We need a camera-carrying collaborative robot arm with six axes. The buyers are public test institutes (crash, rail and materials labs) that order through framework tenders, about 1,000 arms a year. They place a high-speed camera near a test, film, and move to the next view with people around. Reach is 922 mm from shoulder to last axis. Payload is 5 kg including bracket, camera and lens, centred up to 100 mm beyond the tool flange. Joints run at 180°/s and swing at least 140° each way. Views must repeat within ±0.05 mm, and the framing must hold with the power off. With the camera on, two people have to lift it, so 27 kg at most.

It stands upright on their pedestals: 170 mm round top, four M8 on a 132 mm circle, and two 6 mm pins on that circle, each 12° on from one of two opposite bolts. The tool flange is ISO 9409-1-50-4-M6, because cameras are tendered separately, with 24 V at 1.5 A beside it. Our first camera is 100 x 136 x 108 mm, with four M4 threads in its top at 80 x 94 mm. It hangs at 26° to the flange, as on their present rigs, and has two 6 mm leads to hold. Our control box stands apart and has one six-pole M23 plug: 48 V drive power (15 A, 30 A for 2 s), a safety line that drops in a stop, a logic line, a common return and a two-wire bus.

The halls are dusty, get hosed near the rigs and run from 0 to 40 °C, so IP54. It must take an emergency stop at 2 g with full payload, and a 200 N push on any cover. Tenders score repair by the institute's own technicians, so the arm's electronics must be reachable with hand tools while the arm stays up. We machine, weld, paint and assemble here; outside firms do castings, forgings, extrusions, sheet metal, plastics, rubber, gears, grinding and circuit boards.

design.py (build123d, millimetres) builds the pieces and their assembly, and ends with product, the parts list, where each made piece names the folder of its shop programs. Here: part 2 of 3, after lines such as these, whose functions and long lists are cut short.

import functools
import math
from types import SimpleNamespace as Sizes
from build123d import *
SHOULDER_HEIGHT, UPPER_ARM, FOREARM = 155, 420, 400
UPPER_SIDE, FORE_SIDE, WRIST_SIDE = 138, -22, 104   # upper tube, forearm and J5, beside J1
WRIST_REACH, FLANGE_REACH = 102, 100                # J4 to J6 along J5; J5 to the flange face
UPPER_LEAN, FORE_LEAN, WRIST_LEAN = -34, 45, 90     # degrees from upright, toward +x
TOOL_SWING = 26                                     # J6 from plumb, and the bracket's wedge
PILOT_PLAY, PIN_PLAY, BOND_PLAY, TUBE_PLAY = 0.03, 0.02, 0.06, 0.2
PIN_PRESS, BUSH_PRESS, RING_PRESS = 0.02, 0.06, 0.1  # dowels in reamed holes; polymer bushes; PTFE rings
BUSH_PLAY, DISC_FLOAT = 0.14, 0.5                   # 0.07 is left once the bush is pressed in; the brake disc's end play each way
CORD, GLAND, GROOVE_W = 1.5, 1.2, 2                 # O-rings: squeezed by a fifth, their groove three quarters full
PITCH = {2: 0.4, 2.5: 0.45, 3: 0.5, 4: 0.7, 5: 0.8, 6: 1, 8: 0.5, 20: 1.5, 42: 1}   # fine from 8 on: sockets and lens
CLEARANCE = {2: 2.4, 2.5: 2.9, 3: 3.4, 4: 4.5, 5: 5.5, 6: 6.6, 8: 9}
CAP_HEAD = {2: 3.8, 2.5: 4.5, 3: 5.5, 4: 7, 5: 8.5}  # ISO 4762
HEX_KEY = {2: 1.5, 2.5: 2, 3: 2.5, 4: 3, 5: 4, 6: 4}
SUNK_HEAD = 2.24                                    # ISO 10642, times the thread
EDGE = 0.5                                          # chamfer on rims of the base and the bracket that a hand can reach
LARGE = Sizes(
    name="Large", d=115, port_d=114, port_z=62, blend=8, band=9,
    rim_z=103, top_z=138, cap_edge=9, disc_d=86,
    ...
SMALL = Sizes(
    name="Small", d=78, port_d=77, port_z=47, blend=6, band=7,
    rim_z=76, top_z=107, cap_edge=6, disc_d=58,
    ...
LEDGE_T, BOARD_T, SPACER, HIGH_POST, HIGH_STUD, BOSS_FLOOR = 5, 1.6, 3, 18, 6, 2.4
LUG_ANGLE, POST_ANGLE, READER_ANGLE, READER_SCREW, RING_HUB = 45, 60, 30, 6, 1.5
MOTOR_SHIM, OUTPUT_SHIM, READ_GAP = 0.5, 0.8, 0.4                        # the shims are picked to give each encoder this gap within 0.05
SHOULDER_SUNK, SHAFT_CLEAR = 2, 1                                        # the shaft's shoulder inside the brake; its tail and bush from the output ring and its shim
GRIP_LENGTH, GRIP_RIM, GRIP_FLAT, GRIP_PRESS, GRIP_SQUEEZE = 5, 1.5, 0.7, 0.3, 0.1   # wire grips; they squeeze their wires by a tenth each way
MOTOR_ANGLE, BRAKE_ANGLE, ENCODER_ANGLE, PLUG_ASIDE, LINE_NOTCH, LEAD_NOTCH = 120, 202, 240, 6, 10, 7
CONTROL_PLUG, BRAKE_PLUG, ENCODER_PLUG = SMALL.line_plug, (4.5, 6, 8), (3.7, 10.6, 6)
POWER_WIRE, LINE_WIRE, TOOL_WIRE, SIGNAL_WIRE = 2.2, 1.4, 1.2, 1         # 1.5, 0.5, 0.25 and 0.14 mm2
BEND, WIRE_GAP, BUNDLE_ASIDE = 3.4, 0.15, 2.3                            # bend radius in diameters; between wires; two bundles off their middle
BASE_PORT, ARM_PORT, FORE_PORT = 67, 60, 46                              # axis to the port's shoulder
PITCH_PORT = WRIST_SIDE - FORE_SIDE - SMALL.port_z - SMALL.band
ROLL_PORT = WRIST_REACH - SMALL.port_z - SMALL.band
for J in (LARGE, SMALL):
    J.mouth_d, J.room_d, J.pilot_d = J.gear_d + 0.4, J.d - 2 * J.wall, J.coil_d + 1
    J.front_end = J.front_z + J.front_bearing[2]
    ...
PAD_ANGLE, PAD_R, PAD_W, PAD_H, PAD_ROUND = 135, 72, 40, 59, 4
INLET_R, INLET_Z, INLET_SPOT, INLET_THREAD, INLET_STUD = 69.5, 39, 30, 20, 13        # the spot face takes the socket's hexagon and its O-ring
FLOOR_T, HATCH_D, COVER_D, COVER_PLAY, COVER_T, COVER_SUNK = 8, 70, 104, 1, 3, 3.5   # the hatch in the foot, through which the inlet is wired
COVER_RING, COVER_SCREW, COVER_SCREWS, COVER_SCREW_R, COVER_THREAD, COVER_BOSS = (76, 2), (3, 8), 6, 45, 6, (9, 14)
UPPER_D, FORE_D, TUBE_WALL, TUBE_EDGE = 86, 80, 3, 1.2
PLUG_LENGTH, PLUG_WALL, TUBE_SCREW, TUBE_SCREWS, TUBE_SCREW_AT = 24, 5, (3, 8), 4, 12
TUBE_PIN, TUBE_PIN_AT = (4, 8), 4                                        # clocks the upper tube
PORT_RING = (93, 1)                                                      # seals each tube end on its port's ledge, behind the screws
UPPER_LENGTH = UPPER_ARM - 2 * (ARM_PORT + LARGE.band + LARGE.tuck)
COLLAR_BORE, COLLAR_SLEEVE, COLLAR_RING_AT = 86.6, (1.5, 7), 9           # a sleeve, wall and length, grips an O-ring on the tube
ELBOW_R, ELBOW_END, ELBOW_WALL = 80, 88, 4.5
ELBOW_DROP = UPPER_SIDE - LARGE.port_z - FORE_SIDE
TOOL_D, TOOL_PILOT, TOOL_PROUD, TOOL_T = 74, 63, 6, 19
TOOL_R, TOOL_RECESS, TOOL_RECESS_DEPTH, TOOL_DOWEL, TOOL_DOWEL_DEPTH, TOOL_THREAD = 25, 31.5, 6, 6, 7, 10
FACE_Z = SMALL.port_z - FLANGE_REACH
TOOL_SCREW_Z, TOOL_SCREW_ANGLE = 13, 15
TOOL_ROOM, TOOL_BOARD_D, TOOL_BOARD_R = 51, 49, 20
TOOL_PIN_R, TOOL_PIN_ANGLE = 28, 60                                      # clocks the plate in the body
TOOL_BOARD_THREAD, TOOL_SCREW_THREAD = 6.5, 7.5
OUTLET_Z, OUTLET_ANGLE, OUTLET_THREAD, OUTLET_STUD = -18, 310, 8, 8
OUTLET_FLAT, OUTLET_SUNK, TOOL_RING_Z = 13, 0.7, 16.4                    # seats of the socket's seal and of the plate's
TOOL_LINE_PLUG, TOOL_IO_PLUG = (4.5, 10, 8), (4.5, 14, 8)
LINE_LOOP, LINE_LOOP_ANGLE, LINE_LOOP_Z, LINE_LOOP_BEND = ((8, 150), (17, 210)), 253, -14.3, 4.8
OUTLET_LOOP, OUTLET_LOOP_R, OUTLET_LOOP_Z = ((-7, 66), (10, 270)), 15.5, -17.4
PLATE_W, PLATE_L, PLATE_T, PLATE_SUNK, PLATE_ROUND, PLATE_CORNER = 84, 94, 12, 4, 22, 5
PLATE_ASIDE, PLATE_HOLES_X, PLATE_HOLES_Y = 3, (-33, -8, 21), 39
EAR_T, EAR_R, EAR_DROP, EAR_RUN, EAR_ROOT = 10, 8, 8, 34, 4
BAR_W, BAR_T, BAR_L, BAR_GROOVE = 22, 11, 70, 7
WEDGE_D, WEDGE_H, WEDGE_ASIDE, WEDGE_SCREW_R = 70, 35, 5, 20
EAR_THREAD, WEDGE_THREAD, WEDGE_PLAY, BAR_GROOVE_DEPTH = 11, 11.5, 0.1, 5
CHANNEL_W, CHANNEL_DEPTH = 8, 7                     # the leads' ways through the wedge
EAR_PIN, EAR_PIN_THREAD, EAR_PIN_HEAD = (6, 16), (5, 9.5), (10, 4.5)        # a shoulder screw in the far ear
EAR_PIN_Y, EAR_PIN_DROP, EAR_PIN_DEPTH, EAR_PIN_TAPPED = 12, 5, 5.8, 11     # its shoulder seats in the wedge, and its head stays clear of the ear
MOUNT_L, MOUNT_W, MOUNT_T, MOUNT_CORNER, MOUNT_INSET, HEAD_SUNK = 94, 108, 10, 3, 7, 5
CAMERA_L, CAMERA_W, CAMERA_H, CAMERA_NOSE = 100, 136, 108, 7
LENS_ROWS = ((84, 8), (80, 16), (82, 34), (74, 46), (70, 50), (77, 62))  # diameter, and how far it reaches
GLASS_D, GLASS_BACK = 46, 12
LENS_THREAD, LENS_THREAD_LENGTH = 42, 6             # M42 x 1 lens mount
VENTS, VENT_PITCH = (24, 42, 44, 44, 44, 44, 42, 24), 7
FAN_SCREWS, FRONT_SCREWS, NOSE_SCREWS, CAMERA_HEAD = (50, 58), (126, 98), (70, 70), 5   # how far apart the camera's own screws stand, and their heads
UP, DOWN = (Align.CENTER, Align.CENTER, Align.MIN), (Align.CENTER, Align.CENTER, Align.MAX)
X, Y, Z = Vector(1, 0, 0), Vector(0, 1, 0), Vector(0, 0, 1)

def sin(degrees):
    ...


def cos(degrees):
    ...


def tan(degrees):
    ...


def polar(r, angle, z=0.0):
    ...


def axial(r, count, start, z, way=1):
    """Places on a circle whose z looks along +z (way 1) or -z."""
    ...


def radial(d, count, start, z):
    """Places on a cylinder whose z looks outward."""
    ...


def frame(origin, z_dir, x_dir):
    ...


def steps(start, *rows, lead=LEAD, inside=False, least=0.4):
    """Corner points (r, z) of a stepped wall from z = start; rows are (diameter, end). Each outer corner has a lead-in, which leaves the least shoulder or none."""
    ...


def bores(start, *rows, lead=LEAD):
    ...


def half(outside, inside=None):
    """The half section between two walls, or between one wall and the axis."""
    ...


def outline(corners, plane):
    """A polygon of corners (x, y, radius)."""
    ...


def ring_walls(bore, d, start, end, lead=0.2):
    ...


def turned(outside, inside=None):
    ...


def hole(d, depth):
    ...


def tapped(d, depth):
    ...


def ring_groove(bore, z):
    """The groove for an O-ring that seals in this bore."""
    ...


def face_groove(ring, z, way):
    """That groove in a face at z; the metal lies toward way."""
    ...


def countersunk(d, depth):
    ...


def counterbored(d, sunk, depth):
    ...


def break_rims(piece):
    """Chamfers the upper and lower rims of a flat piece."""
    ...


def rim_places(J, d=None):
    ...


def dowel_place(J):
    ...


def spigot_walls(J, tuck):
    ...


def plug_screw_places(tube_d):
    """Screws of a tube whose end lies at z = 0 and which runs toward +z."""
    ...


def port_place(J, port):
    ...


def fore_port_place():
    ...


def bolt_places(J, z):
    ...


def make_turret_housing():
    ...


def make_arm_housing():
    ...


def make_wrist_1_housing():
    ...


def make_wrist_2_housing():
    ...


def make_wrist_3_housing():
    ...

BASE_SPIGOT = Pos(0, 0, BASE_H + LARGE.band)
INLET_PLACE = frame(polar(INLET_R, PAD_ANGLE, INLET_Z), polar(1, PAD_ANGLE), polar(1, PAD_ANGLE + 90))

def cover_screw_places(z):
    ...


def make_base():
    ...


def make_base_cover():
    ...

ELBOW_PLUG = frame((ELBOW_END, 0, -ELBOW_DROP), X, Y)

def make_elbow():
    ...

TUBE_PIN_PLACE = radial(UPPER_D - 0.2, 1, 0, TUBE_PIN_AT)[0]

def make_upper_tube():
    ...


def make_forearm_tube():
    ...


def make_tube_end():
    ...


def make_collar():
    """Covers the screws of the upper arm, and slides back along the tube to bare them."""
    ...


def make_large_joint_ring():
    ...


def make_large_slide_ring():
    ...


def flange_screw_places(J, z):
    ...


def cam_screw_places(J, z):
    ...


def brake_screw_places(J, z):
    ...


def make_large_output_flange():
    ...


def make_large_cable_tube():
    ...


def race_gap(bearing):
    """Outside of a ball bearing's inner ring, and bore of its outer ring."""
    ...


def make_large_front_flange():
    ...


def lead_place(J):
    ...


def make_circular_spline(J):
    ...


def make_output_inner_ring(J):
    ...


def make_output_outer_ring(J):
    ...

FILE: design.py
def make_flexspline(J):
    r, wall, start = J.flex_d / 2, 0.5, J.spline[0] + 0.5
    with BuildPart() as piece:
        revolve(half([(r, start), (r, J.race[1]), (J.gear_d / 2, J.race[1]), (J.gear_d / 2, J.brim_z)],
                     [(r - wall, start), (r - wall, J.race[1] + wall), (J.brim_d / 2, J.race[1] + wall), (J.brim_d / 2, J.brim_z - 0.3), (J.brim_d / 2 + 0.3, J.brim_z)]), Axis.Z)
        face_groove(J.brim_ring, J.brim_z, -1)
        with Locations(*bolt_places(J, J.race[1])):
            hole(CLEARANCE[J.screw], J.brim_z - J.race[1])
    return piece.part


def make_wave_generator(J):
    """Its hub has a ground collar round the screws, on which the output flange's seal runs."""
    start, well = J.cam_seal_z + 1, 2 * J.cam_r + CAP_HEAD[J.cam_screw[0]] + 0.5
    with BuildPart() as piece:
        revolve(half(steps(start, (J.cam_seal[0], J.cam[0]), (J.flex_d - 1.2, J.cam[2])),
                     bores(start, (well, J.cam[0]), (J.shaft_bore, J.cam[1]), (J.land_d + PILOT_PLAY, J.cam[2]), lead=0.2)), Axis.Z)
        with Locations(*cam_screw_places(J, J.cam[0])):
            hole(CLEARANCE[J.cam_screw[0]], J.cam[1] - J.cam[0])
    return piece.part


def make_stator(J):
    inner, outer = J.air_d / 2 + 1.5, J.coil_d / 2 - 1
    with BuildPart() as piece:
        revolve(half(*ring_walls(J.air_d, J.stator_d, *J.iron)), Axis.Z)
        with BuildSketch(Plane.XY.offset(J.coils[0])):
            with PolarLocations((inner + outer) / 2, 12):
                Trapezoid(2 * outer * tan(12), outer - inner, 78, rotation=90)
        extrude(amount=J.coils[1] - J.coils[0])
    return piece.part


def make_rotor(J):
    with BuildPart() as piece:
        revolve(half(*ring_walls(J.rotor_bore, J.air_d - 1, *J.iron)), Axis.Z)
        with Locations((0, 0, J.iron[0])):
            with PolarLocations(J.air_d / 2, 14):
                Box(4, 1, J.iron[1] - J.iron[0], align=UP, mode=Mode.SUBTRACT)
    return piece.part


def raceway(bearing, gap):
    r, middle, size = race_gap(bearing)[0] / 2 + gap, bearing[2] / 2, 0.08 * (bearing[1] - bearing[0])
    return [(r, middle - 1.5 * size), (r - size, middle - size / 2), (r - size, middle + size / 2), (r, middle + 1.5 * size)]


def make_inner_ring(bearing):
    outside, inside = ring_walls(bearing[0], race_gap(bearing)[0], 0, bearing[2], 0.3)
    return turned(outside[:2] + raceway(bearing, 0) + outside[2:], inside)


def make_outer_ring(bearing):
    gap, width = race_gap(bearing), bearing[2]
    web = bores(0, (gap[1], 0.5), (gap[0] + 0.06, width - 0.5), (gap[1], width), lead=0)
    return turned(steps(0, (bearing[1], width), lead=0.3), web[:3] + raceway(bearing, 0.03) + web[3:])


def make_shaft_seal(bore, d, width):
    """The grease lies at -z."""
    return turned(steps(0, (d + 0.2, width), lead=0.4), [(d / 2 - 1, 0), (d / 2 - 1, width - 1), (bore / 2 + 1.2, width - 1), (bore / 2 + 1, 1), (bore / 2 - 0.15, 1), (bore / 2 - 0.15, 1.6), (bore / 2 + 0.5, width)])


def make_wave_spring(J):
    """Holds the rotor forward with 1.5 times the wave generator's thrust at peak torque, and goes solid before the encoder's gap closes."""
    return turned(*ring_walls(race_gap(J.rear_bearing)[1], J.rear_bearing[1] - 0.5, 0, J.spring[0], 0))


def make_tube_bush(J):
    return turned(*ring_walls(J.bush[0], J.bush[1] + BUSH_PRESS, 0, J.bush[2], 0.15))


def make_grommet(bore, length=2, lip=1):
    r = bore / 2
    return turned([(r - 0.1, -length), (r + 0.15, 0.5 - length), (r + 0.15, 0), (r + lip, 0), (r + lip, 1)], [(r - 0.6, -length), (r - 0.6, 0.4), (r, 1)])


def make_wire_grip(J, lead):
    """Is opened round a lead and pushed into the cable tube's mouth or the drive board's hole, which shuts it on the wires: they twist only between the two."""
    r, neck = J.cable_tube[0] / 2, (J.cable_tube[0] + GRIP_PRESS) / 2
    with BuildPart() as piece:
        revolve(half([(r - 0.3, -GRIP_LENGTH), (r + GRIP_PRESS, 1.5 - GRIP_LENGTH), (r + GRIP_PRESS, -BOARD_T), (neck, -BOARD_T), (neck, 0), (r + 1, 0), (r + 1, GRIP_RIM)]), Axis.Z)
        with PolarLocations(neck - GRIP_FLAT, 2):
            Box(r, 2 * r, BOARD_T, align=(Align.MIN, Align.CENTER, Align.MAX), mode=Mode.SUBTRACT)
        with BuildSketch():
            for d, count, layers, aside in lead:
                with Locations((0, aside)):
                    RectangleRounded(layers * d * (1 - GRIP_SQUEEZE), count * d * (1 - GRIP_SQUEEZE), 0.4 * d)
                    Rectangle(2 * r, 0.1, align=(Align.MIN, Align.CENTER))
        extrude(amount=GRIP_LENGTH, both=True, mode=Mode.SUBTRACT)
    return piece.part


def make_brake(J):
    """Friction plate, armature, springs and coil, with the room for the disc."""
    with BuildPart() as piece:
        revolve(half(steps(J.brake_z, (J.brake_d, J.brake_z + J.brake_t)),
                     bores(J.brake_z, (J.brake_hub + 1, J.brake_z + 1.5), (J.brake_disc + 1, J.brake_z + 4), (J.brake_hub + 1, J.brake_z + J.brake_t), lead=0)), Axis.Z)
        with Locations(*brake_screw_places(J, J.brake_z + J.brake_t)):
            hole(CLEARANCE[J.brake_screw[0]], J.brake_t)
            hole(CAP_HEAD[J.brake_screw[0]] + 0.4, J.brake_t - J.brake_seat)
    return piece.part


def make_brake_disc(J):
    """It floats on the shaft's flats, and finds the middle of the brake's gap."""
    with BuildPart() as piece:
        revolve(half(steps(J.brake_z + DISC_FLOAT, (J.brake_hub, J.brake_z + 1.6), (J.brake_disc, J.brake_z + 3.9), (J.brake_hub, J.shoulder_z - DISC_FLOAT), lead=0)), Axis.Z)
        with BuildSketch(Plane.XY.offset(J.brake_z)):
            Circle(J.hub_d / 2)
            Rectangle(J.flats, J.hub_d + 1, mode=Mode.INTERSECT)
        extrude(amount=J.brake_t, mode=Mode.SUBTRACT)
        chamfer(piece.faces().sort_by(Axis.Z)[0].inner_wires()[0].edges(), 0.2)
    return piece.part


def make_motor_encoder_ring(J):
    start = J.shoulder_z + MOTOR_SHIM
    return turned(steps(start, (J.brake_hub, J.brake_z + J.brake_t + 0.6), (J.ring_d[1], J.ring_z), lead=0.2), bores(start, (J.tail_d, J.tail_z), (J.ring_d[0] + 1, J.ring_z), lead=0.2))


def make_output_encoder_ring(J):
    """Its hub is bonded down on its shim; drawing the output flange strips it off against the shaft's tail."""
    return turned(steps(J.hub_z, (J.output_shim[1], J.tail_z + SHAFT_CLEAR), (J.ring_d[0], J.ring_z), lead=0.2), bores(J.hub_z, (J.tube_seat, J.ring_z), lead=0.2))


def make_shim(bore, d, thickness):
    return turned(*ring_walls(bore, d, 0, thickness, 0))


def make_encoder_board(J):
    """Three arms and a hub, with two opposed read heads over each ring: their mean is free of the ring's run-out and shift."""
    with BuildPart() as piece:
        with BuildSketch(Plane.XY.offset(J.reader_z)):
            Circle(J.ring_d[1] / 2)
            with PolarLocations(J.post_r / 2, 3, READER_ANGLE):
                SlotCenterToCenter(J.post_r, J.post_af + 2)
            Circle(J.reader_hole / 2, mode=Mode.SUBTRACT)
            with PolarLocations(J.post_r, 3, READER_ANGLE):
                Circle(J.post / 2 + 0.1, mode=Mode.SUBTRACT)
        extrude(amount=BOARD_T)
        with Locations((0, 0, J.reader_z)):
            for d, start in zip(J.ring_d, (0, 90)):
                with PolarLocations(d / 2 - 2, 2, start):
                    Box(2.6, 5, J.reader_z - J.ring_z - READ_GAP, align=DOWN)
    return piece.part


def standoff_sizes(J, kind):
    """Body, stud and depth of thread."""
    return {"lower": (J.low_post, J.low_stud, 8), "board": (J.board_post, J.low_stud, 8), "upper": (HIGH_POST, HIGH_STUD, 8)}[kind]


def make_standoff(J, kind):
    body, stud, thread = standoff_sizes(J, kind)
    with BuildPart() as piece:
        with BuildSketch():
            RegularPolygon(J.post_af / 2, 6, major_radius=False)
        extrude(amount=body)
        Cylinder(J.post / 2, stud, align=DOWN)
        with Locations((0, 0, body)):
            hole(J.post, thread)
    return piece.part


def make_spacer(J):
    return turned(*ring_walls(J.post + 0.2, J.post_af + 0.5, 0, SPACER))


def make_connector(size):
    """A shrouded socket with its plug, whose key or latch lies at +x."""
    deep, wide, high = size
    with BuildPart() as piece:
        Box(deep, wide, 0.6 * high, align=UP)
        Box(deep - 1.2, wide - 1.2, high, align=UP)
        with Locations((0.7, 0, 0.45 * high)):
            Box(deep - 1.2, wide / 3, 0.45 * high, align=UP)
    return piece.part


def make_plug(size):
    """The housing of a wrist's hub plug, which is too wide for the cable tube: its crimped contacts go through bare, and click into it."""
    deep, wide, high = size
    with BuildPart() as piece:
        with Locations((0, 0, 0.2 * high)):
            Box(deep - 1.2, wide - 1.2, 0.8 * high, align=UP)
        with Locations((0.7, 0, 0.6 * high)):
            Box(deep - 1.2, wide / 3, 0.3 * high, align=UP)
    return piece.part


def make_socket(size):
    deep, wide, high = size
    with BuildPart() as piece:
        Box(deep, wide, 0.6 * high, align=UP)
        add(make_plug(size), mode=Mode.SUBTRACT)
    return piece.part


def plug_places(J):
    """Sockets on a drive board: line from the hub and from the side, motor, brake, encoders; on the large board also the control line."""
    aside, top = PLUG_ASIDE * (J is LARGE), Pos(0, 0, J.board_z + BOARD_T)
    hub, side = top * Rot(0, 0, J.hub_plug[1]) * Pos(J.hub_plug[0], 0), top * Pos(J.side_plug_r, 0) * Rot(0, 0, 180)
    spots = dict(motor=(J.motor_plug_r, MOTOR_ANGLE), brake=(J.signal_plug_r, BRAKE_ANGLE), encoder=(J.signal_plug_r, ENCODER_ANGLE))
    return dict(hub=hub * Pos(0, -aside), side=side * Pos(0, -aside), hub_control=hub * Pos(0, aside), side_control=side * Pos(0, aside),
                **{name: top * Rot(0, 0, a) * Pos(r, 0) for name, (r, a) in spots.items()})


# ================================================================ standard parts
def key_socket(across, z, depth):
    with BuildSketch(Plane.XY.offset(z)) as socket:
        RegularPolygon(across / 2, 6, major_radius=False)
    extrude(socket.sketch, amount=-depth, mode=Mode.SUBTRACT)


def make_cap_screw(d, length):
    with BuildPart() as piece:
        revolve(half(steps(-length, (d, 0), lead=0.1 * d)[:2] + [(d / 2, 0), (CAP_HEAD[d] / 2, 0), (CAP_HEAD[d] / 2, 0.9 * d), (CAP_HEAD[d] / 2 - 0.1 * d, d)]), Axis.Z)
        key_socket(HEX_KEY[d], d, 0.55 * d)
    return piece.part


def make_sunk_screw(d, length):
    with BuildPart() as piece:
        revolve(half([(0.4 * d, -length), (d / 2, 0.1 * d - length), (d / 2, (1 - SUNK_HEAD) * d / 2), (SUNK_HEAD * d / 2, 0)]), Axis.Z)
        key_socket({3: 2, 4: 2.5, 5: 3, 6: 4}[d], 0, 0.4 * d)
    return piece.part


def make_button_screw():
    with BuildPart() as piece:
        revolve(half([(2.4, -20), (3, -19.4), (3, 0), (5.25, 0), (5.25, 0.5), (4.75, 1.3), (3.7, 2.4), (2.4, 3.3)]), Axis.Z)
        key_socket(HEX_KEY[6], 3.3, 2.2)
    return piece.part


def make_shoulder_screw():
    (d, length), (thread, stud), (head, high) = EAR_PIN, EAR_PIN_THREAD, EAR_PIN_HEAD
    with BuildPart() as piece:
        revolve(half(steps(-length - stud, (thread, -length), (d - PIN_PLAY, 0), (head, high), lead=0.15, least=0.2)), Axis.Z)
        key_socket(3, high, 0.55 * high)
    return piece.part


def make_washer():
    return turned(*ring_walls(6.4, 12, 0, 1.6, 0))


def make_o_ring(bore):
    """As it lies in its groove, stretched by about 1 %."""
    with BuildPart() as piece:
        Torus(bore / 2 - GLAND + CORD / 2, CORD / 2)
    return piece.part


def make_face_ring(bore, cord):
    with BuildPart() as piece:
        Torus((bore + cord) / 2, cord / 2)
    return piece.part


def face_ring_place(ring, z, way):
    return Pos(0, 0, z + way * (GLAND / CORD - 0.5) * ring[1])


def make_dowel(d, length):
    return turned(steps(0, (d, length), lead=0.1 * d))


def make_round_socket(thread, stud, across, barrel, length):
    """A panel socket that screws in by its hexagon, which has an O-ring in its face."""
    with BuildPart() as piece:
        with BuildSketch():
            RegularPolygon(across / 2, 6, major_radius=False)
        extrude(amount=across / 4)
        Cylinder(thread / 2, stud, align=DOWN)
        Cylinder(barrel / 2, length, align=UP)
        with Locations((0, 0, length)):
            hole(0.75 * barrel, length / 2)
    return piece.part


# ================================================================ tool flange
FLANGE_BODY_WALLS = (steps(FACE_Z + TOOL_PROUD, (TOOL_D, -SMALL.band), lead=0.5)[:3] + [(TOOL_D / 2 - 0.5, -SMALL.band), (SMALL.spigot_d / 2, -SMALL.band)] + spigot_walls(SMALL, SMALL.tuck)[0][1:],
                     bores(FACE_Z + TOOL_PROUD, (TOOL_PILOT, FACE_Z + TOOL_T), (TOOL_ROOM, SMALL.ledge_z - LEDGE_T), (SMALL.ledge_d, SMALL.ledge_z), (SMALL.socket_d, SMALL.tuck), lead=0.5))
TOOL_PLATE_WALLS = steps(0, (TOOL_PILOT - PILOT_PLAY, TOOL_T), lead=0.5)
TOOL_SCREWS = radial(TOOL_D, 4, TOOL_SCREW_ANGLE, TOOL_SCREW_Z)
TOOL_PLATE_THREADS = radial(TOOL_PILOT, 4, TOOL_SCREW_ANGLE, TOOL_SCREW_Z)
TOOL_THREADS = axial(TOOL_R, 4, 45, 0, -1)
TOOL_BOARD_SCREWS = axial(TOOL_BOARD_R, 2, 90, TOOL_T)
OUTLET_PLACE = radial(TOOL_D - 2 * OUTLET_SUNK, 1, OUTLET_ANGLE, OUTLET_Z)[0]
TOOL_PIN = Pos(polar(TOOL_PIN_R, TOOL_PIN_ANGLE, TOOL_T))
TOOL_PIN_HOLE = Pos(0, 0, FACE_Z) * TOOL_PIN * Rot(180, 0, 0)
TOOL_PIN_ROOM = SMALL.dowel[1] - SMALL.dowel_depth + 1
TOOL_BOARD_Z = FACE_Z + TOOL_T + SPACER


def curl(start, arcs):
    """Places along a row of level arcs (radius, degrees) that leave start along its x; a positive radius turns left."""
    places = [start]
    for radius, degrees in arcs:
        first, count = places[-1], math.ceil(degrees / 45)
        places += [first * Pos(0, radius) * Rot(0, 0, math.copysign(degrees, radius) * (k + 1) / count) * Pos(0, -radius) for k in range(count)]
    return places


TOOL_LOOPS = dict(line=(curl(Rot(0, 0, LINE_LOOP_ANGLE) * Pos(LINE_LOOP_BEND, 0, LINE_LOOP_Z), LINE_LOOP), LINE_LOOP_BEND),
                  io=(curl(Rot(0, 0, OUTLET_ANGLE) * Pos(OUTLET_LOOP_R, 0, OUTLET_LOOP_Z) * Rot(0, 0, 180), OUTLET_LOOP), BEND * TOOL_WIRE))
TOOL_PLUGS = {name: places[-1] * Pos(bend, 0, BOARD_T - places[-1].position.Z) * Rot(0, 0, -90) for name, (places, bend) in TOOL_LOOPS.items()}


def make_flange_body():
    with BuildPart() as piece:
        revolve(half(*FLANGE_BODY_WALLS), Axis.Z)
        with Locations(*rim_places(SMALL)):
            countersunk(SMALL.screw, (SMALL.spigot_d - SMALL.socket_d) / 2 + 1)
        with Locations(dowel_place(SMALL)):
            hole(SMALL.dowel[0] + 0.1, TOOL_PIN_ROOM)
        with Locations(*[Pos(0, 0, FACE_Z) * p for p in TOOL_SCREWS]):
            countersunk(3, (TOOL_D - TOOL_PILOT) / 2 + 1)
        with Locations(TOOL_PIN_HOLE):
            hole(SMALL.dowel[0] + PIN_PLAY, TOOL_PIN_ROOM)
        with Locations(OUTLET_PLACE):
            Cylinder(OUTLET_FLAT / 2, 2 * OUTLET_SUNK, align=UP, mode=Mode.SUBTRACT)
            hole(OUTLET_THREAD, (TOOL_D - TOOL_ROOM) / 2 + 1)
    return piece.part


def make_tool_plate():
    with BuildPart() as piece:
        revolve(half(TOOL_PLATE_WALLS), Axis.Z)
        revolve(half(bores(0, (TOOL_RECESS, TOOL_RECESS_DEPTH))[:2] + [(TOOL_RECESS / 2, TOOL_RECESS_DEPTH)]), Axis.Z, mode=Mode.SUBTRACT)
        ring_groove(TOOL_PILOT, TOOL_RING_Z)
        with Locations(*TOOL_THREADS):
            tapped(6, TOOL_THREAD)
        with Locations(*axial(TOOL_R, 1, 0, 0, -1)):
            hole(TOOL_DOWEL, TOOL_DOWEL_DEPTH)
        with Locations(*TOOL_PLATE_THREADS):
            tapped(3, TOOL_SCREW_THREAD)
        with Locations(*TOOL_BOARD_SCREWS):
            tapped(2.5, TOOL_BOARD_THREAD)
        with Locations(TOOL_PIN):
            hole(SMALL.dowel[0] - PIN_PRESS, SMALL.dowel_depth)
    return piece.part


def make_tool_board():
    with BuildPart() as piece:
        with BuildSketch():
            Circle(TOOL_BOARD_D / 2)
            with PolarLocations(TOOL_BOARD_R, 2, 90):
                Circle(1.35, mode=Mode.SUBTRACT)
        extrude(amount=BOARD_T)
    return piece.part


# ================================================================ bracket: z = 0 is the flange face
PLATE_UNDER = PLATE_SUNK - PLATE_T
WEDGE_FLATS = PLATE_W - 2 * EAR_T
EAR_SCREWS = radial(PLATE_W, 2, 0, PLATE_UNDER - EAR_DROP)
EAR_PIN_PLACE = frame((PLATE_W / 2, EAR_PIN_Y, PLATE_UNDER - EAR_PIN_DROP), X, Z)
BAR_SCREWS = [(x, -PLATE_HOLES_Y) for x in PLATE_HOLES_X[::2]]
PLATE_HOLES = [(x, PLATE_HOLES_Y) for x in PLATE_HOLES_X] + BAR_SCREWS
BAR_MIDDLE = (BAR_L - PLATE_W) / 2, (BAR_W - PLATE_L) / 2 - PLATE_ASIDE
NEAR, LOW, HIGH = -PLATE_W / 2, PLATE_L / 2 - PLATE_ASIDE, -PLATE_L / 2 - PLATE_ASIDE   # edges of the plate
PLATE_CORNERS = [(NEAR + PLATE_CORNER, HIGH, 0), (NEAR, HIGH + PLATE_CORNER, 0), (NEAR, LOW - PLATE_CORNER, 0), (NEAR + PLATE_CORNER, LOW, 0),
                 (-NEAR, LOW, PLATE_ROUND), (-NEAR, HIGH, PLATE_ROUND)]
BAR_CORNERS = [*PLATE_CORNERS[:2], (NEAR, HIGH + BAR_W, 2), (NEAR + BAR_L, HIGH + BAR_W, 2), (NEAR + BAR_L, HIGH + PLATE_CORNER, 0), (NEAR + BAR_L - PLATE_CORNER, HIGH, 0)]
# an ear, across y and down z: round about its screw, and running out toward the low edge
EAR_TIP = PLATE_UNDER - (EAR_RUN + EAR_R) * math.tan(2 * math.atan2(EAR_DROP, EAR_RUN))
EAR_CORNERS = [(LOW + 12, PLATE_UNDER, 0), (EAR_RUN, PLATE_UNDER, EAR_ROOT), (-EAR_R, EAR_TIP, EAR_R), (-EAR_R, PLATE_UNDER, EAR_ROOT), (HIGH - 12, PLATE_UNDER, 0)]
WEDGE_STEP = BAR_MIDDLE[1] + BAR_W / 2 + 1, PLATE_UNDER - BAR_T - 1
WEDGE_PLACE = Pos(0, -WEDGE_ASIDE, PLATE_UNDER) * Rot(TOOL_SWING, 0, 0) * Pos(0, 0, -WEDGE_H)
WEDGE_THREADS = [WEDGE_PLACE.inverse() * p * Pos(0, 0, -EAR_T) for p in EAR_SCREWS]
WEDGE_PIN_HOLE = WEDGE_PLACE.inverse() * EAR_PIN_PLACE * Pos(0, 0, -EAR_T)
LEAD_WAYS = [BAR_MIDDLE[0] + side * BAR_GROOVE for side in (-1, 1)]
WEDGE_SCREWS = axial(WEDGE_SCREW_R, 2, 0, 0, -1) + axial(WEDGE_SCREW_R, 1, 270, 0, -1)
MOUNT_HOLES = [(a * (MOUNT_L / 2 - MOUNT_INSET), b * (MOUNT_W / 2 - MOUNT_INSET)) for a in (-1, 1) for b in (-1, 1)]


def make_bracket_plate():
    with BuildPart() as piece:
        extrude(outline([*EAR_CORNERS, (-PLATE_L, 0, 0), (PLATE_L, 0, 0)][::-1], Plane.YZ), amount=PLATE_W / 2, both=True)
        Box(WEDGE_FLATS, 2 * PLATE_L, 4 * PLATE_T, mode=Mode.SUBTRACT)
        extrude(outline(PLATE_CORNERS, Plane.XY.offset(PLATE_UNDER)), amount=PLATE_T)
        chamfer(piece.edges().group_by(Axis.Z)[-1], EDGE)
        extrude(outline(PLATE_CORNERS, Plane.XY), amount=3 * PLATE_T, both=True, mode=Mode.INTERSECT)
        revolve(half([(TOOL_PILOT / 2, 0), *bores(0, (TOOL_PILOT, PLATE_SUNK))[2:]]), Axis.Z, mode=Mode.SUBTRACT)
        with Locations(*[Pos(0, 0, PLATE_UNDER) * p for p in TOOL_THREADS]):
            countersunk(6, PLATE_T)
        with Locations((TOOL_R, 0, 0)):
            hole(TOOL_DOWEL - PIN_PRESS, PLATE_T - PLATE_SUNK)
        with Locations(*[(x, y, PLATE_SUNK) for x, y in PLATE_HOLES]):
            hole(5, PLATE_T)
        with Locations(*EAR_SCREWS):
            hole(CLEARANCE[6], EAR_T)
        with Locations(EAR_PIN_PLACE):
            hole(EAR_PIN[0], EAR_T)
    return piece.part


def make_cable_bar():
    """Clamps two camera leads of 5.5 to 6 under the high end of the plate; they run on through the wedge to the camera."""
    with BuildPart() as piece:
        extrude(outline(BAR_CORNERS, Plane.XY.offset(PLATE_UNDER)), amount=-BAR_T)
        break_rims(piece)
        with Locations(*[(x, BAR_MIDDLE[1], PLATE_UNDER) for x in LEAD_WAYS]):
            Box(BAR_GROOVE, BAR_W, BAR_GROOVE_DEPTH, align=DOWN, mode=Mode.SUBTRACT)
        with Locations(*[frame((x, y, PLATE_UNDER - BAR_T), -Z, X) for x, y in BAR_SCREWS]):
            counterbored(5, HEAD_SUNK, BAR_T)
    return piece.part


def make_wedge():
    top = WEDGE_PLACE.inverse()
    with BuildPart() as piece:
        with BuildSketch():
            Circle(WEDGE_D / 2)
            Rectangle(WEDGE_FLATS - WEDGE_PLAY, WEDGE_D + 1, mode=Mode.INTERSECT)
        extrude(amount=2 * WEDGE_H)
        split(bisect_by=Plane(top * Pos(0, 0, PLATE_UNDER)), keep=Keep.BOTTOM)
        with Locations(top * Pos(0, *WEDGE_STEP)):  # room for the cable bar
            Box(WEDGE_D, WEDGE_D, WEDGE_H, align=(Align.CENTER, Align.MAX, Align.MIN), mode=Mode.SUBTRACT)
        with Locations(*[top * Pos(x, 0, PLATE_UNDER - CHANNEL_DEPTH) for x in LEAD_WAYS]):
            Box(CHANNEL_W, 2 * WEDGE_D, WEDGE_H, align=UP, mode=Mode.SUBTRACT)
        with Locations(WEDGE_PIN_HOLE):  # the pin holds the wedge up against the plate
            hole(EAR_PIN[0], EAR_PIN_DEPTH)
            tapped(EAR_PIN_THREAD[0], EAR_PIN_DEPTH + EAR_PIN_TAPPED)
        with Locations(*WEDGE_THREADS):
            tapped(6, EAR_THREAD)
        with Locations(*WEDGE_SCREWS):
            tapped(5, WEDGE_THREAD)
    return piece.part


def make_camera_plate():
    with BuildPart() as piece:
        with BuildSketch():
            RectangleRounded(MOUNT_L, MOUNT_W, MOUNT_CORNER)
        extrude(amount=-MOUNT_T)
        break_rims(piece)
        with Locations(*MOUNT_HOLES):
            counterbored(4, HEAD_SUNK, MOUNT_T)
        with Locations(*[Pos(0, 0, -MOUNT_T) * p for p in WEDGE_SCREWS]):
            countersunk(5, MOUNT_T)
    return piece.part


# The camera looks along +x; z = 0 is its top.
CAMERA_FRONT = MOUNT_L / 2
LENS_PLACE = frame((CAMERA_FRONT + CAMERA_NOSE, 0, -CAMERA_H / 2), X, Y)

def sunk_heads(plane, apart, rise=0):
    """Four socket heads of the camera's own screws, each in its counterbore; rise is what stands above the plane there."""
    with BuildPart() as cut:
        with Locations(plane):
            with GridLocations(*apart, 2, 2):
                with Locations((0, 0, -2.5)):
                    Cylinder(CAMERA_HEAD / 2 + 0.4, 2.5 + rise, align=UP)
                    Cylinder(CAMERA_HEAD / 2, 2, align=UP, mode=Mode.SUBTRACT)
        with BuildSketch(plane):
            with GridLocations(*apart, 2, 2):
                RegularPolygon(CAMERA_HEAD / 4, 6, major_radius=False)
        extrude(amount=-2)
    return cut.part


def make_camera():
    middle = Vector(CAMERA_FRONT - CAMERA_L / 2, 0, -CAMERA_H / 2)
    with BuildPart() as piece:
        with Locations(middle):
            Box(CAMERA_L, CAMERA_W, CAMERA_H)
        fillet(piece.edges(), 2)
        with BuildSketch(Plane(LENS_PLACE).offset(-CAMERA_NOSE)):
            Rectangle(CAMERA_W - 10, CAMERA_H - 10)
        with BuildSketch(Plane(LENS_PLACE)):
            Rectangle(LENS_ROWS[0][0] + 2, LENS_ROWS[0][0] + 2)
        loft()
        add([sunk_heads(Plane(LENS_PLACE).offset(-CAMERA_NOSE), FRONT_SCREWS, CAMERA_NOSE), sunk_heads(Plane(LENS_PLACE), NOSE_SCREWS)], mode=Mode.SUBTRACT)
        for side in (-1, 1):
            # each side has a sunk cover with a seam round it, and a fan behind its vents
            flank = Plane(middle + Vector(-4, side * CAMERA_W / 2, 0), x_dir=X, z_dir=Y * side)
            with BuildSketch(flank):
                RectangleRounded(CAMERA_L - 16, CAMERA_H - 12, 4)
            extrude(amount=-1, mode=Mode.SUBTRACT)
            with BuildSketch(flank):
                RectangleRounded(CAMERA_L - 16, CAMERA_H - 12, 4)
                offset(amount=-1.2, mode=Mode.SUBTRACT)
                for k, length in enumerate(VENTS):
                    with Locations((0, (k - (len(VENTS) - 1) / 2) * VENT_PITCH)):
                        SlotOverall(length, 3.5)
            extrude(amount=-4, mode=Mode.SUBTRACT)
            add(sunk_heads(flank.offset(-1), FAN_SCREWS), mode=Mode.SUBTRACT)
        back = Plane(middle - X * CAMERA_L / 2, x_dir=Y, z_dir=-X)
        with Locations(back.location * Pos(12 - CAMERA_W / 2, 8), back.location * Pos(12 - CAMERA_W / 2, -14)):
            Cylinder(5.5, 15, align=UP)
        with Locations(*MOUNT_HOLES):
            hole(4, 9)
        with Locations(LENS_PLACE):
            hole(LENS_THREAD, LENS_THREAD_LENGTH + 1)
    return piece.part


def make_lens():
    front, d = LENS_ROWS[-1][1], LENS_ROWS[-1][0]
    with BuildPart() as piece:
        revolve(half(steps(0, *LENS_ROWS, lead=1)), Axis.Z)
        Cylinder(LENS_THREAD / 2, LENS_THREAD_LENGTH, align=DOWN)
        revolve(half([(GLASS_D / 2, front - GLASS_BACK - 3), (GLASS_D / 2, front - GLASS_BACK), (d / 2 - 9, front - 3), (d / 2 - 6, front - 3), (d / 2 - 6, front)]), Axis.Z, mode=Mode.SUBTRACT)
        with Locations((0, 0, LENS_ROWS[1][1] + 2)):
            with PolarLocations(LENS_ROWS[2][0] / 2, 36):
                Box(1.4, 2, 14, align=UP, mode=Mode.SUBTRACT)
    return piece.part


def make_lens_glass():
    seat = LENS_ROWS[-1][1] - GLASS_BACK
    with BuildPart() as piece:
        with BuildSketch(Plane.XZ):
            with BuildLine():
                Polyline((0, seat + 5), (0, seat - 3), (GLASS_D / 2, seat - 3), (GLASS_D / 2, seat))
                TangentArc((0, seat + 5), (GLASS_D / 2, seat), tangent=(1, 0))
            make_face()
        revolve(axis=Axis.Z)
    return piece.part


def leaning(angle):
    return Vector(sin(angle), 0, cos(angle))


UPPER_WAY, FORE_WAY, WRIST_WAY = leaning(UPPER_LEAN), leaning(FORE_LEAN), leaning(WRIST_LEAN)
TOOL_WAY = leaning(WRIST_LEAN + 90) * cos(TOOL_SWING) + Y * sin(TOOL_SWING)
TURRET = Z * SHOULDER_HEIGHT
SHOULDER = TURRET + Y * UPPER_SIDE
ELBOW = SHOULDER + UPPER_WAY * UPPER_ARM
WRIST_1 = ELBOW + Y * (FORE_SIDE - UPPER_SIDE) + FORE_WAY * FOREARM
WRIST_2 = WRIST_1 + Y * (WRIST_SIDE - FORE_SIDE)
WRIST_3 = WRIST_2 + WRIST_WAY * WRIST_REACH

SIZE = [LARGE] * 3 + [SMALL] * 3
HOUSED = [frame(centre - to_cap * J.port_z, to_cap, to_port) for J, (centre, to_cap, to_port) in zip(SIZE, [
    (TURRET, Z, Y), (SHOULDER, Y, UPPER_WAY), (ELBOW, Y, -UPPER_WAY), (WRIST_1, -Y, -FORE_WAY), (WRIST_2, -WRIST_WAY, -Y), (WRIST_3, -TOOL_WAY, -WRIST_WAY)])]
DRIVEN = [BASE_SPIGOT, HOUSED[0] * port_place(LARGE, BASE_PORT), frame(HOUSED[2].position, Y, FORE_WAY),
          HOUSED[4] * port_place(SMALL, PITCH_PORT), HOUSED[5] * port_place(SMALL, ROLL_PORT), HOUSED[5]]
ARM_PORTS = [place * port_place(LARGE, ARM_PORT) for place in HOUSED[1:3]]
UPPER_ENDS = [place * Pos(0, 0, LARGE.tuck) for place in ARM_PORTS]
FORE_ENDS = [DRIVEN[2] * ELBOW_PLUG, HOUSED[3] * fore_port_place()]
FACE = DRIVEN[5] * Pos(0, 0, FACE_Z)
WEDGE = FACE * WEDGE_PLACE
CAMERA = WEDGE * Pos(0, 0, -MOUNT_T) * Rot(0, 0, 180)
TOOL_BOARD = DRIVEN[5] * Pos(0, 0, TOOL_BOARD_Z)
LEAVING = [place * Rot(0, 0, turn) for place, turn in zip(DRIVEN, (PAD_ANGLE, 0, 0, 0, 0, LINE_LOOP_ANGLE))]   # as each lead leaves its output flange
GRIP_PLACES = [[out * Pos(0, 0, J.ledge_z) * Rot(0, 180, 0), housed * Pos(0, 0, J.board_z + BOARD_T) * Rot(0, 0, J.hub_plug[1])] for J, out, housed in zip(SIZE, LEAVING, HOUSED)]


def fitted(piece, frames, places=(Location(),)):
    return [a * b * piece for a in frames for b in places]


def at(z):
    return [Pos(0, 0, z)]


# ================================================================ wires
def arch(start, end, z):
    """A half turn from r = start over to r = end, rising from z and falling to z again; stations are (r, z, along r, along z)."""
    return [(start, z, 0, 1), ((start + end) / 2, z + abs(end - start) / 2, math.copysign(1, end - start), 0), (end, z, 0, -1)]


def run(body, place, stations):
    return [(body, place, station) for station in stations]


def back(stations):
    return [(body, place, (r, z, -along_r, -along_z)) for body, place, (r, z, along_r, along_z) in stations[::-1]]


def plug_top(J, plug):
    return J.board_z + BOARD_T + plug[2]


def hub_run(k, plug, side=0):
    """From the grip in the output flange of module k through its cable tube, where the wires twist and have 2 of slack, and the board's grip to the hub socket on that side."""
    J = SIZE[k]
    reach, housed = J.hub_plug[0], HOUSED[k] * Rot(0, 0, J.hub_plug[1])
    shared = BUNDLE_ASIDE * side * (k < 2)
    spread = [shared, shared, (shared + side * PLUG_ASIDE) / 2, side * PLUG_ASIDE]
    return (run(LINKS[DRIVES[k]], LEAVING[k] * Pos(0, shared), [(0, J.ledge_z + z, 0, 1) for z in (-GRIP_RIM, GRIP_LENGTH)])
            + [(LINKS[HOUSES[k]], housed * Pos(0, y), station) for y, station in zip(spread, [(0, J.board_z + BOARD_T - GRIP_LENGTH, 0, 1), *arch(0, reach, plug_top(J, plug))])])


def side_run(k, plug, side=0):
    """From the side socket of module k down past the motor and out along the port."""
    J = SIZE[k]
    stations = [*arch(J.side_plug_r, J.wire_r, plug_top(J, plug)), (J.wire_r, J.port_z + J.bend, 0, -1), (J.wire_r + J.bend, J.port_z, 1, 0)]
    spread = [PLUG_ASIDE, (PLUG_ASIDE + BUNDLE_ASIDE) / 2] + [BUNDLE_ASIDE] * 3
    return [(LINKS[HOUSES[k]], HOUSED[k] * Pos(0, side * y), station) for y, station in zip(spread, stations)]


def loop_run(name, plug):
    """A loop of slack in the tool flange, and down into its socket on the tool board."""
    places, bend = TOOL_LOOPS[name]
    drop = TOOL_BOARD_Z + BOARD_T + plug[2] - places[-1].position.Z
    return [(LINKS[6], DRIVEN[5] * place, (0, 0, 1, 0)) for place in places] + run(LINKS[6], DRIVEN[5] * places[-1], [(bend, -bend, 0, -1), (bend, min(drop, -bend) - 0.5, 0, -1)])


def wires(stations, d, colours, layers=1):
    """Wires side by side along the stations, in one layer or two."""
    found, count = [], len(colours) // layers
    for k, colour in enumerate(colours):
        through, across = [], None
        for body, place, (r, z, along_r, along_z) in stations:
            plane = Plane(place)
            way = plane.x_dir * along_r + plane.z_dir * along_z
            across = -plane.y_dir if across and across.dot(plane.y_dir) < 0 else plane.y_dir
            off = across * (k % count - (count - 1) / 2) + across.cross(way) * (k // count - (layers - 1) / 2)
            through.append([body, listed(plane.from_local_coords((r, 0, z)) + off * (d + WIRE_GAP)), listed(way)])
        found.append({"d": d, "finish": f"{colour} plastic", "through": through})
    return found


def line_wires():
    """Drive rail and return; logic rail, safe rail and bus pair; from the inlet through every joint to the tool board."""
    power, control = ("red", "black"), ("orange", "yellow", "white", "blue")
    found = []
    for side, plug, d, colours, layers in ((1, LARGE.line_plug, POWER_WIRE, power, 1), (-1, CONTROL_PLUG, LINE_WIRE, control, 2)):
        beside = Pos(0, -side * BUNDLE_ASIDE)
        base = run(LINKS[0], Rot(0, 0, PAD_ANGLE) * beside, [(INLET_R - INLET_STUD, INLET_Z, -1, 0), (20, INLET_Z, -1, 0), (0, INLET_Z + 20, 0, 1)])
        tube = [(LINKS[2], UPPER_ENDS[0] * Rot(0, 0, 45 * i) * beside, (0, UPPER_LENGTH * i / 4, 0, 1)) for i in range(5)]
        # red lands on the pole of each XT30 that is marked plus
        found += wires(base + hub_run(0, plug, -side), d, colours[::-side], layers)
        for stations in (side_run(0, plug, side) + hub_run(1, plug, -side), side_run(1, plug, side) + tube + back(side_run(2, plug, side))):
            found += wires(stations, d, colours, layers)
    bend = run(LINKS[3], DRIVEN[2], [(ELBOW_R * (1 - cos(a)), ELBOW_R * (1 - sin(a)) - ELBOW_DROP, sin(a), -cos(a)) for a in (0, 45, 90)])
    for k in (2, 3, 4):
        found += wires(back(hub_run(k, CONTROL_PLUG, k == 2)) + bend * (k == 2) + back(side_run(k + 1, CONTROL_PLUG)), LINE_WIRE, power + control, 2)
    return found + wires(back(hub_run(5, CONTROL_PLUG)) + loop_run("line", TOOL_LINE_PLUG), TOOL_WIRE, ("orange", "black", "white", "blue"), 2)


def module_wires(k):
    """Motor phases, brake pair and the encoders' flat cable, each to its socket on the drive board."""
    J, body, bend = SIZE[k], LINKS[HOUSES[k]], BEND * SIGNAL_WIRE
    motor = [(J.lead_r, J.coils[1], 0, 1), (J.lead_r, J.brake_z + 1.5, 0, 1), (J.wire_r, J.board_z - 1, 0, 1), *arch(J.wire_r, J.motor_plug_r, plug_top(J, J.motor_plug))]
    signal = lambda r, z, plug: [(r, z, 1, 0), (J.wire_r - bend, z, 1, 0), (J.wire_r, z + bend, 0, 1), *arch(J.wire_r, J.signal_plug_r, plug_top(J, plug))]
    along = lambda angle, stations: run(body, HOUSED[k] * Rot(0, 0, angle), stations)
    return (wires(along(MOTOR_ANGLE, motor), J.phase_wire, ("yellow", "green", "blue"))
            + wires(along(BRAKE_ANGLE, signal(J.brake_d / 2, J.brake_z + J.brake_t - 3, BRAKE_PLUG)), SIGNAL_WIRE, ("red", "black"))
            + wires(along(ENCODER_ANGLE, signal(J.ring_d[1] / 2, J.reader_z + BOARD_T / 2, ENCODER_PLUG)), SIGNAL_WIRE, ("grey",)))


def outlet_wires():
    """24 V, its return, the switched output and the input."""
    socket = run(LINKS[6], DRIVEN[5] * Rot(0, 0, OUTLET_ANGLE), [(TOOL_D / 2 - OUTLET_SUNK - OUTLET_STUD, OUTLET_Z, -1, 0)])
    return wires(socket + loop_run("io", TOOL_IO_PLUG), TOOL_WIRE, ("red", "black", "white", "grey"))


# ================================================================ lists for the product
LINKS = ["base", "turret", "upper arm", "forearm", "wrist 1 link", "wrist 2 link", "flange"]
JOINTS = ["J1 base", "J2 shoulder", "J3 elbow", "J4 wrist 1", "J5 wrist 2", "J6 wrist 3"]
HOUSES, DRIVES = (1, 2, 2, 3, 4, 5), (0, 1, 3, 4, 5, 6)   # the link of each module's housing, and of its output
HOUSINGS = ["Turret housing-1", "Arm housing-1", "Arm housing-2", "Wrist 1 housing-1", "Wrist 2 housing-1", "Wrist 3 housing-1"]
SOCKETS = ["Base-1", HOUSINGS[0], "Elbow-1", HOUSINGS[4], HOUSINGS[5], "Flange body-1"]
JOINT_RINGS = ["Large joint ring-1", "Large joint ring-2", "Large joint ring-3", "Small joint ring-1", "Pale joint ring-1", "Pale joint ring-2"]
AXES = [(TURRET, Z), (SHOULDER, Y), (ELBOW, Y), (WRIST_1, Y), (WRIST_2, WRIST_WAY), (WRIST_3, TOOL_WAY)]
DRAWN_AT = [0, UPPER_LEAN, FORE_LEAN - UPPER_LEAN, WRIST_LEAN - FORE_LEAN, TOOL_SWING - 90, 0]   # from the middle of each range
CONNECTORS = ["hub socket", *[f"{kind} connector" for kind in ("line", "control", "motor", "brake", "encoder")]]
GRIPS = [[f"{kind} wire grip-{first + i}" for i in (1, 2)] for kind, first in (("Power", 0), ("Power", 2), ("Large", 0), ("Small", 0), ("Small", 2), ("Tool", 0))]   # in the cable tube, and in the board
FIXED_PARTS = ["stator", "rear flange", "lead grommet", "rear screw", "wave spring", "rear bearing outer ring", "front bearing outer ring", "front flange", "shaft seal", "flexspline",
               "brim O-ring", "output bearing outer ring", "reducer bolt", "slide ring", "brake", "brake screw", "lower standoff", "encoder board", "encoder screw", "board standoff",
               "drive board", *CONNECTORS, "hub plug", "upper standoff", "gasket", "cap", "cap screw", "cap disc"]
ROTOR_PARTS = ["motor shaft", "rotor", "rear bearing inner ring", "front bearing inner ring", "tube bush", "wave generator", "cam screw", "brake disc", "motor shim", "motor encoder ring"]
OUTPUT_PARTS = ["circular spline", "spline O-ring", "output bearing inner ring", "output flange", "cam seal", "flange screw", "dowel", "cable tube", "grommet", "output shim", "output encoder ring", "rim screw"]


def listed(vector):
    return [round(v, 4) for v in vector]


def copies(name, count, first=0):
    return [f"{name}-{first + i + 1}" for i in range(count)]


def of(k, *parts):
    """The copies of these parts in module k."""
    J, found = SIZE[k], []
    counts = {"rear screw": 4, "cam screw": 4, "reducer bolt": J.bolts, "flange screw": J.count, "rim screw": J.count, "brake screw": 3, "lower standoff": 3,
              "encoder screw": 3, "board standoff": 3, "upper standoff": 3, "cap screw": 3, "line connector": 1 + (J is LARGE), "control connector": 2 * (J is LARGE),
              "hub socket": int(J is SMALL), "hub plug": int(J is SMALL)}
    for part in parts:
        found += copies(f"{J.name} {part}", counts.get(part, 1), k % 3 * counts.get(part, 1))
    return found


def threads(d, places, depth, male=False):
    return [{"male": male, "d": d, "pitch": PITCH[d], "from": listed(p.position), "to": listed((p * Pos(0, 0, -depth)).position)} for p in places]


def module_pieces(J, gear, motor, brake, plugs, grams):
    made = lambda part, material, finish, **more: {part: {"folder": f"{J.name} {part}".lower().replace(" ", "_"), "material": material, "finish": finish, **more}}
    bought = lambda part, name, finish, material, **more: {part: {"bought": name, "finish": finish, "material": material, **({"grams": grams[part]} if part in grams else {}), **more}}
    screw = lambda part, kind, d, length: {part: {"bought": f"{kind} M{d}x{length}"}}
    standoff = lambda part, body, stud, thread: bought(part, f"hexagon standoff M{J.post} x {body}, stud {stud}", "zinc steel", "steel",
                                                       threads=threads(J.post, [Location()], stud, True) + threads(J.post, at(body), thread))
    front = "ball bearing {} x {} x {}, shielded".format(*J.front_bearing)
    rear = "BEARING " + {25: "6805", 17: "6803"}[J.rear_bearing[0]]
    parts = {
        **made("cap", "ABS", "black plastic"), **made("cap disc", "PC", "#2b2b2b plastic"), **made("gasket", "foam", "black rubber"),
        **made("joint ring", "rubber NBR", "black rubber"), **made("slide ring", "PTFE", "white plastic"),
        **made("output flange", "aluminium 7075-T6", "aluminium"), **made("cable tube", "stainless steel 304", "stainless steel"),
        **made("front flange", "aluminium 6061-T6", "aluminium"), **made("rear flange", "aluminium 6061-T6", "aluminium"),
        **made("motor shaft", "alloy steel 42CrMo4", "steel"), **made("drive board", "FR4", "green plastic"),
        **bought("circular spline", gear, "steel", "steel", threads=threads(J.screw, flange_screw_places(J, J.spline[0]), J.spline[1] - J.spline[0])),
        **bought("flexspline", gear, "steel", "steel"), **bought("wave generator", gear, "blackened steel", "steel"),
        **bought("output bearing inner ring", gear, "steel", "steel"), **bought("output bearing outer ring", gear, "blackened steel", "steel"),
        **bought("stator", motor, "copper", "steel"), **bought("rotor", motor, "dark grey paint", "steel"),
        **bought("front bearing inner ring", front, "steel", "steel"), **bought("front bearing outer ring", front, "steel", "steel"),
        "rear bearing inner ring": {"bought": rear}, "rear bearing outer ring": {"bought": rear},
        **bought("shaft seal", "radial shaft seal {} x {} x {}".format(*J.seal), "black rubber", "rubber NBR"),
        **bought("cam seal", "radial shaft seal {} x {} x {}".format(*J.cam_seal), "black rubber", "rubber NBR"),
        "spline O-ring": {"bought": "ORING {}x{}".format(*J.spline_ring)}, "brim O-ring": {"bought": "ORING {}x{}".format(*J.brim_ring)},
        **bought("wave spring", "nested wave spring for a {0} bearing, three turns, free height {2}, {3} N at {1}".format(J.rear_bearing[1], *J.spring), "blackened steel", "spring steel"),
        **bought("tube bush", "filled PTFE plain bush {} x {} x {}, to 4 m/s".format(*J.bush), "yellow plastic", "PTFE"),
        **bought("grommet", f"grommet for a {J.cable_tube[0]} bore", "black rubber", "rubber"),
        **bought("lead grommet", f"slit grommet for a {J.lead_hole} hole", "black rubber", "rubber"),
        **bought("motor shim", "shim ring DIN 988 {} x {} x {}, picked from 0.1 to 1.0".format(*J.motor_shim), "steel", "steel"),
        **bought("output shim", "shim ring {} x {} x {}, picked from 0.1 to 1.5".format(*J.output_shim), "steel", "steel"),
        **bought("brake", brake, "zinc steel", "steel"), **bought("brake disc", brake, "dark grey paint", "steel"),
        **bought("motor encoder ring", f"magnetic encoder ring {J.ring_d[1]}, absolute, 17 bit", "dark grey paint", "aluminium"),
        **bought("output encoder ring", f"magnetic encoder ring {J.ring_d[0]}, absolute, 19 bit, on a hub {J.tube_seat} H7", "black paint", "aluminium"),
        **bought("encoder board", f"dual encoder read head for rings {J.ring_d[0]} and {J.ring_d[1]}, two opposed sensors a ring, 3.3 V, SPI", "green plastic", "FR4"),
        **{part: entry for kind in ("lower", "board", "upper") for part, entry in standoff(f"{kind} standoff", *standoff_sizes(J, kind)).items()},
        **{part: entry for kind, plug in plugs.items() for part, entry in bought(f"{kind} connector", f"{plug}, socket with plug", "black plastic", "PA6").items()},
        **bought("brake connector", "JST PH connector 2 A, 2 poles, socket with plug", "white plastic", "PA6"),
        **bought("encoder connector", "PicoBlade connector 1 A, 6 poles, socket with plug", "white plastic", "PA6"),
        **screw("rear screw", "ISO4762", J.screw, J.rear_screw), **screw("reducer bolt", "ISO4762", J.screw, J.bolt), **screw("flange screw", "ISO4762", J.screw, J.flange_screw),
        **screw("cam screw", "ISO4762", *J.cam_screw), **screw("brake screw", "ISO4762", *J.brake_screw), **screw("cap screw", "ISO4762", J.post, J.cap_screw),
        **screw("encoder screw", "ISO4762", J.post, READER_SCREW),
        **screw("rim screw", "ISO10642", J.screw, J.rim_screw), "dowel": {"bought": "ISO2338 {}x{}".format(*J.dowel)}}
    return {f"{J.name} {part}": entry for part, entry in parts.items()}


def module_joins(k):
    pairs = [("rotor", "motor shaft", "glue"), ("rear bearing inner ring", "motor shaft", "press"), ("front bearing inner ring", "motor shaft", "press"),
             ("tube bush", "motor shaft", "press"), ("motor encoder ring", "motor shaft", "glue"), ("shaft seal", "front flange", "press"),
             ("cable tube", "output flange", "press"), ("dowel", "output flange", "press"), ("output encoder ring", "cable tube", "glue"), ("cap disc", "cap", "glue"),
             ("cam seal", "output flange", "press"), ("grommet", "cable tube", "press"), ("lead grommet", "rear flange", "press")]
    pairs += [(part, "drive board", "solder") for part in CONNECTORS]
    return ([[a, *of(k, other), how] for part, other, how in pairs for a in of(k, part)]
            + [[*of(k, part), HOUSINGS[k], how] for part, how in (("stator", "glue"), ("slide ring", "press"), ("gasket", "glue"))]
            + [[grip, seat, "press"] for grip, seat in zip(GRIPS[k], of(k, "cable tube", "drive board"))] + [[JOINT_RINGS[k], SOCKETS[k], "press"]])


def put(names, way=None, travel=30):
    return {"put": names if isinstance(names, list) else [names], **({"from": listed(way), "travel": travel} if way else {})}


def stretched_on(name):
    # a rubber ring is slipped over the nearest open end beforehand and then rolled into its seat
    return {"put": [name], "in_place": "opened"}


def outward(place):
    return Plane(place).z_dir


def driven_in(names, places, travel=20):
    return [put(name, outward(place), travel) for name, place in zip(names, places)]


def module_steps(k, *more):
    """Builds module k on the bench, all but its cap."""
    J, rear, name = SIZE[k], outward(HOUSED[k]), JOINTS[k][:2]
    step = lambda way, travel, *parts: put(of(k, *parts), way, travel)
    rotor = [put(of(k, "motor shaft")), step(rear, 70, "rotor"), step(rear, 40, "rear bearing inner ring", "rear bearing outer ring"),
             step(-rear, 50, "front bearing inner ring", "front bearing outer ring"), step(rear, 20, "tube bush")]
    front = [put(of(k, "front flange")), step(-rear, 15, "shaft seal")]
    output = [put(of(k, "output flange")), step(rear, 20, "cam seal"), step(rear, 20, "cable tube"), step(-rear, 15, "dowel")]
    board = [put(of(k, "drive board")), step(rear, 20, *CONNECTORS)]
    gear = [put(of(k, "circular spline", "flexspline", "wave generator", "output bearing inner ring", "output bearing outer ring")), step(rear, 10, "brim O-ring"), step(-rear, 10, "spline O-ring")]
    return {"group": name, "steps": [
        put(HOUSINGS[k]), step(-rear, 90, "stator"), step(rear, 70, "rear flange"), step(rear, 60, "rear screw"), step(rear, 60, "lead grommet"),
        step(-rear, 90, "wave spring"),
        {"group": f"{name} rotor", "steps": rotor}, put(f"@{name} rotor", -rear, 110),
        {"group": f"{name} front", "steps": front}, put(f"@{name} front", -rear, 60),
        {"group": f"{name} gear", "steps": gear}, put(f"@{name} gear", -rear, 50),
        step(-rear, 60, "reducer bolt"), step(-rear, 25, "cam screw"),
        {"group": f"{name} output", "steps": output}, put(f"@{name} output", -rear, 115), step(-rear, 30, "flange screw"), step(-rear, 25, "slide ring"),
        step(rear, 60, "brake", "brake disc"), step(rear, 60, "brake screw"), step(rear, 60, "lower standoff"),
        # each encoder ring is tried dry and gauged from the tops of the lower standoffs; its shim is picked to suit, and the ring is bonded down on it
        step(rear, 40, "motor shim"), step(rear, 40, "motor encoder ring"), step(rear, 40, "output shim"), step(rear, 40, "output encoder ring"),
        step(rear, 40, "grommet"), step(rear, 40, "encoder board"), step(rear, 40, "encoder screw"), step(rear, 60, "board standoff"),
        {"group": f"{name} board", "steps": board}, put(f"@{name} board", rear, 40), step(rear, 40, "upper standoff"),
        # the hub lead is threaded from the front and gripped at both ends; in a wrist its contacts are then clicked into their plug
        put(GRIPS[k][0], -rear, 15), put(GRIPS[k][1], rear, 15), *[step(rear, 20, "hub plug")] * (J is SMALL), *more]}


def rim_steps(k):
    """The radial screws of a joint, and the rubber ring that is stretched over them."""
    return driven_in(of(k, "rim screw"), [DRIVEN[k] * p for p in rim_places(SIZE[k])]) + [stretched_on(JOINT_RINGS[k])]


def cap_steps(k):
    return [put(of(k, part), outward(HOUSED[k]), travel) for part, travel in (("gasket", 70), ("cap", 70), ("cap screw", 25), ("cap disc", 20))]


if __name__ == "__main__":
    L, S = LARGE, SMALL
    large, small, large_out, small_out = HOUSED[:3], HOUSED[3:], DRIVEN[:3], DRIVEN[3:]
    plugs = lambda J, *names: [plug_places(J)[name] for name in names]
    assembly = Compound(children=[
        make_base(),  # Base-1
        INLET_PLACE * make_round_socket(INLET_THREAD, INLET_STUD, 25, 23, 22),  # Inlet socket-1
        Pos(0, 0, COVER_SUNK - COVER_T) * make_base_cover(),  # Base cover-1
        face_ring_place(COVER_RING, COVER_SUNK, 1) * make_face_ring(*COVER_RING),  # Cover O-ring-1
        *fitted(make_sunk_screw(*COVER_SCREW), cover_screw_places(COVER_SUNK - COVER_T)),  # Cover screw
        HOUSED[0] * make_turret_housing(),  # Turret housing-1
        *fitted(make_arm_housing(), HOUSED[1:3]),  # Arm housing
        *fitted(make_tube_end(), ARM_PORTS),  # Tube end
        UPPER_ENDS[0] * make_upper_tube(),  # Upper tube-1
        *fitted(make_collar(), ARM_PORTS, at(-L.band)),  # Collar
        *fitted(make_o_ring(COLLAR_BORE), UPPER_ENDS, at(COLLAR_RING_AT)),  # Collar O-ring
        *fitted(make_face_ring(*PORT_RING), ARM_PORTS, [face_ring_place(PORT_RING, L.ledge_z, 1)]),  # Port O-ring
        *fitted(make_sunk_screw(L.screw, L.rim_screw), ARM_PORTS, rim_places(L)),  # Port screw
        *fitted(make_dowel(*L.dowel), ARM_PORTS, [dowel_place(L) * Pos(0, 0, L.dowel_depth - L.dowel[1])]),  # Port dowel
        *fitted(make_dowel(*TUBE_PIN), UPPER_ENDS, [TUBE_PIN_PLACE * Pos(0, 0, -TUBE_PIN[1])]),  # Tube pin
        DRIVEN[2] * make_elbow(),  # Elbow-1
        FORE_ENDS[0] * make_forearm_tube(),  # Forearm tube-1
        *fitted(make_sunk_screw(*TUBE_SCREW), FORE_ENDS, plug_screw_places(FORE_D)),  # Forearm screw
        HOUSED[3] * make_wrist_1_housing(),  # Wrist 1 housing-1
        HOUSED[4] * make_wrist_2_housing(),  # Wrist 2 housing-1
        HOUSED[5] * make_wrist_3_housing(),  # Wrist 3 housing-1
        *fitted(make_large_joint_ring(), large_out),  # Large joint ring
        *fitted(make_large_slide_ring(), large),  # Large slide ring
        *fitted(make_large_output_flange(), large_out),  # Large output flange
        *fitted(make_sunk_screw(L.screw, L.rim_screw), large_out, rim_places(L)),  # Large rim screw
        *fitted(make_dowel(*L.dowel), large_out, [dowel_place(L) * Pos(0, 0, L.dowel_depth - L.dowel[1])]),  # Large dowel
        *fitted(make_cap_screw(L.screw, L.flange_screw), large_out, flange_screw_places(L, L.flange_seat)),  # Large flange screw
        *fitted(make_large_cable_tube(), large_out),  # Large cable tube
        *fitted(make_grommet(L.cable_tube[0]), large_out, at(L.ring_z)),  # Large grommet
        *fitted(make_grommet(L.lead_hole, L.rear_t, 0.4), large, [lead_place(L)]),  # Large lead grommet
        *fitted(make_circular_spline(L), large_out),  # Large circular spline
        *fitted(make_output_inner_ring(L), large_out),  # Large output bearing inner ring
        *fitted(make_output_outer_ring(L), large),  # Large output bearing outer ring
        *fitted(make_flexspline(L), large),  # Large flexspline
        *fitted(make_wave_generator(L), large),  # Large wave generator
        *fitted(make_cap_screw(L.screw, L.bolt), large, bolt_places(L, L.race[0])),  # Large reducer bolt
        *fitted(make_cap_screw(*L.cam_screw), large, cam_screw_places(L, L.cam[0])),  # Large cam screw
        *fitted(make_large_front_flange(), large),  # Large front flange
        *fitted(make_shaft_seal(*L.seal), large, at(L.seal_z)),  # Large shaft seal
        *fitted(make_shaft_seal(*L.cam_seal), large_out, [Pos(0, 0, L.cam_seal_z + L.cam_seal[2]) * Rot(180, 0, 0)]),  # Large cam seal
        *fitted(make_face_ring(*L.spline_ring), large_out, [face_ring_place(L.spline_ring, L.spline[0], 1)]),  # Large spline O-ring
        *fitted(make_face_ring(*L.brim_ring), large, [face_ring_place(L.brim_ring, L.brim_z, -1)]),  # Large brim O-ring
        *fitted(make_inner_ring(L.front_bearing), large, at(L.front_z)),  # Large front bearing inner ring
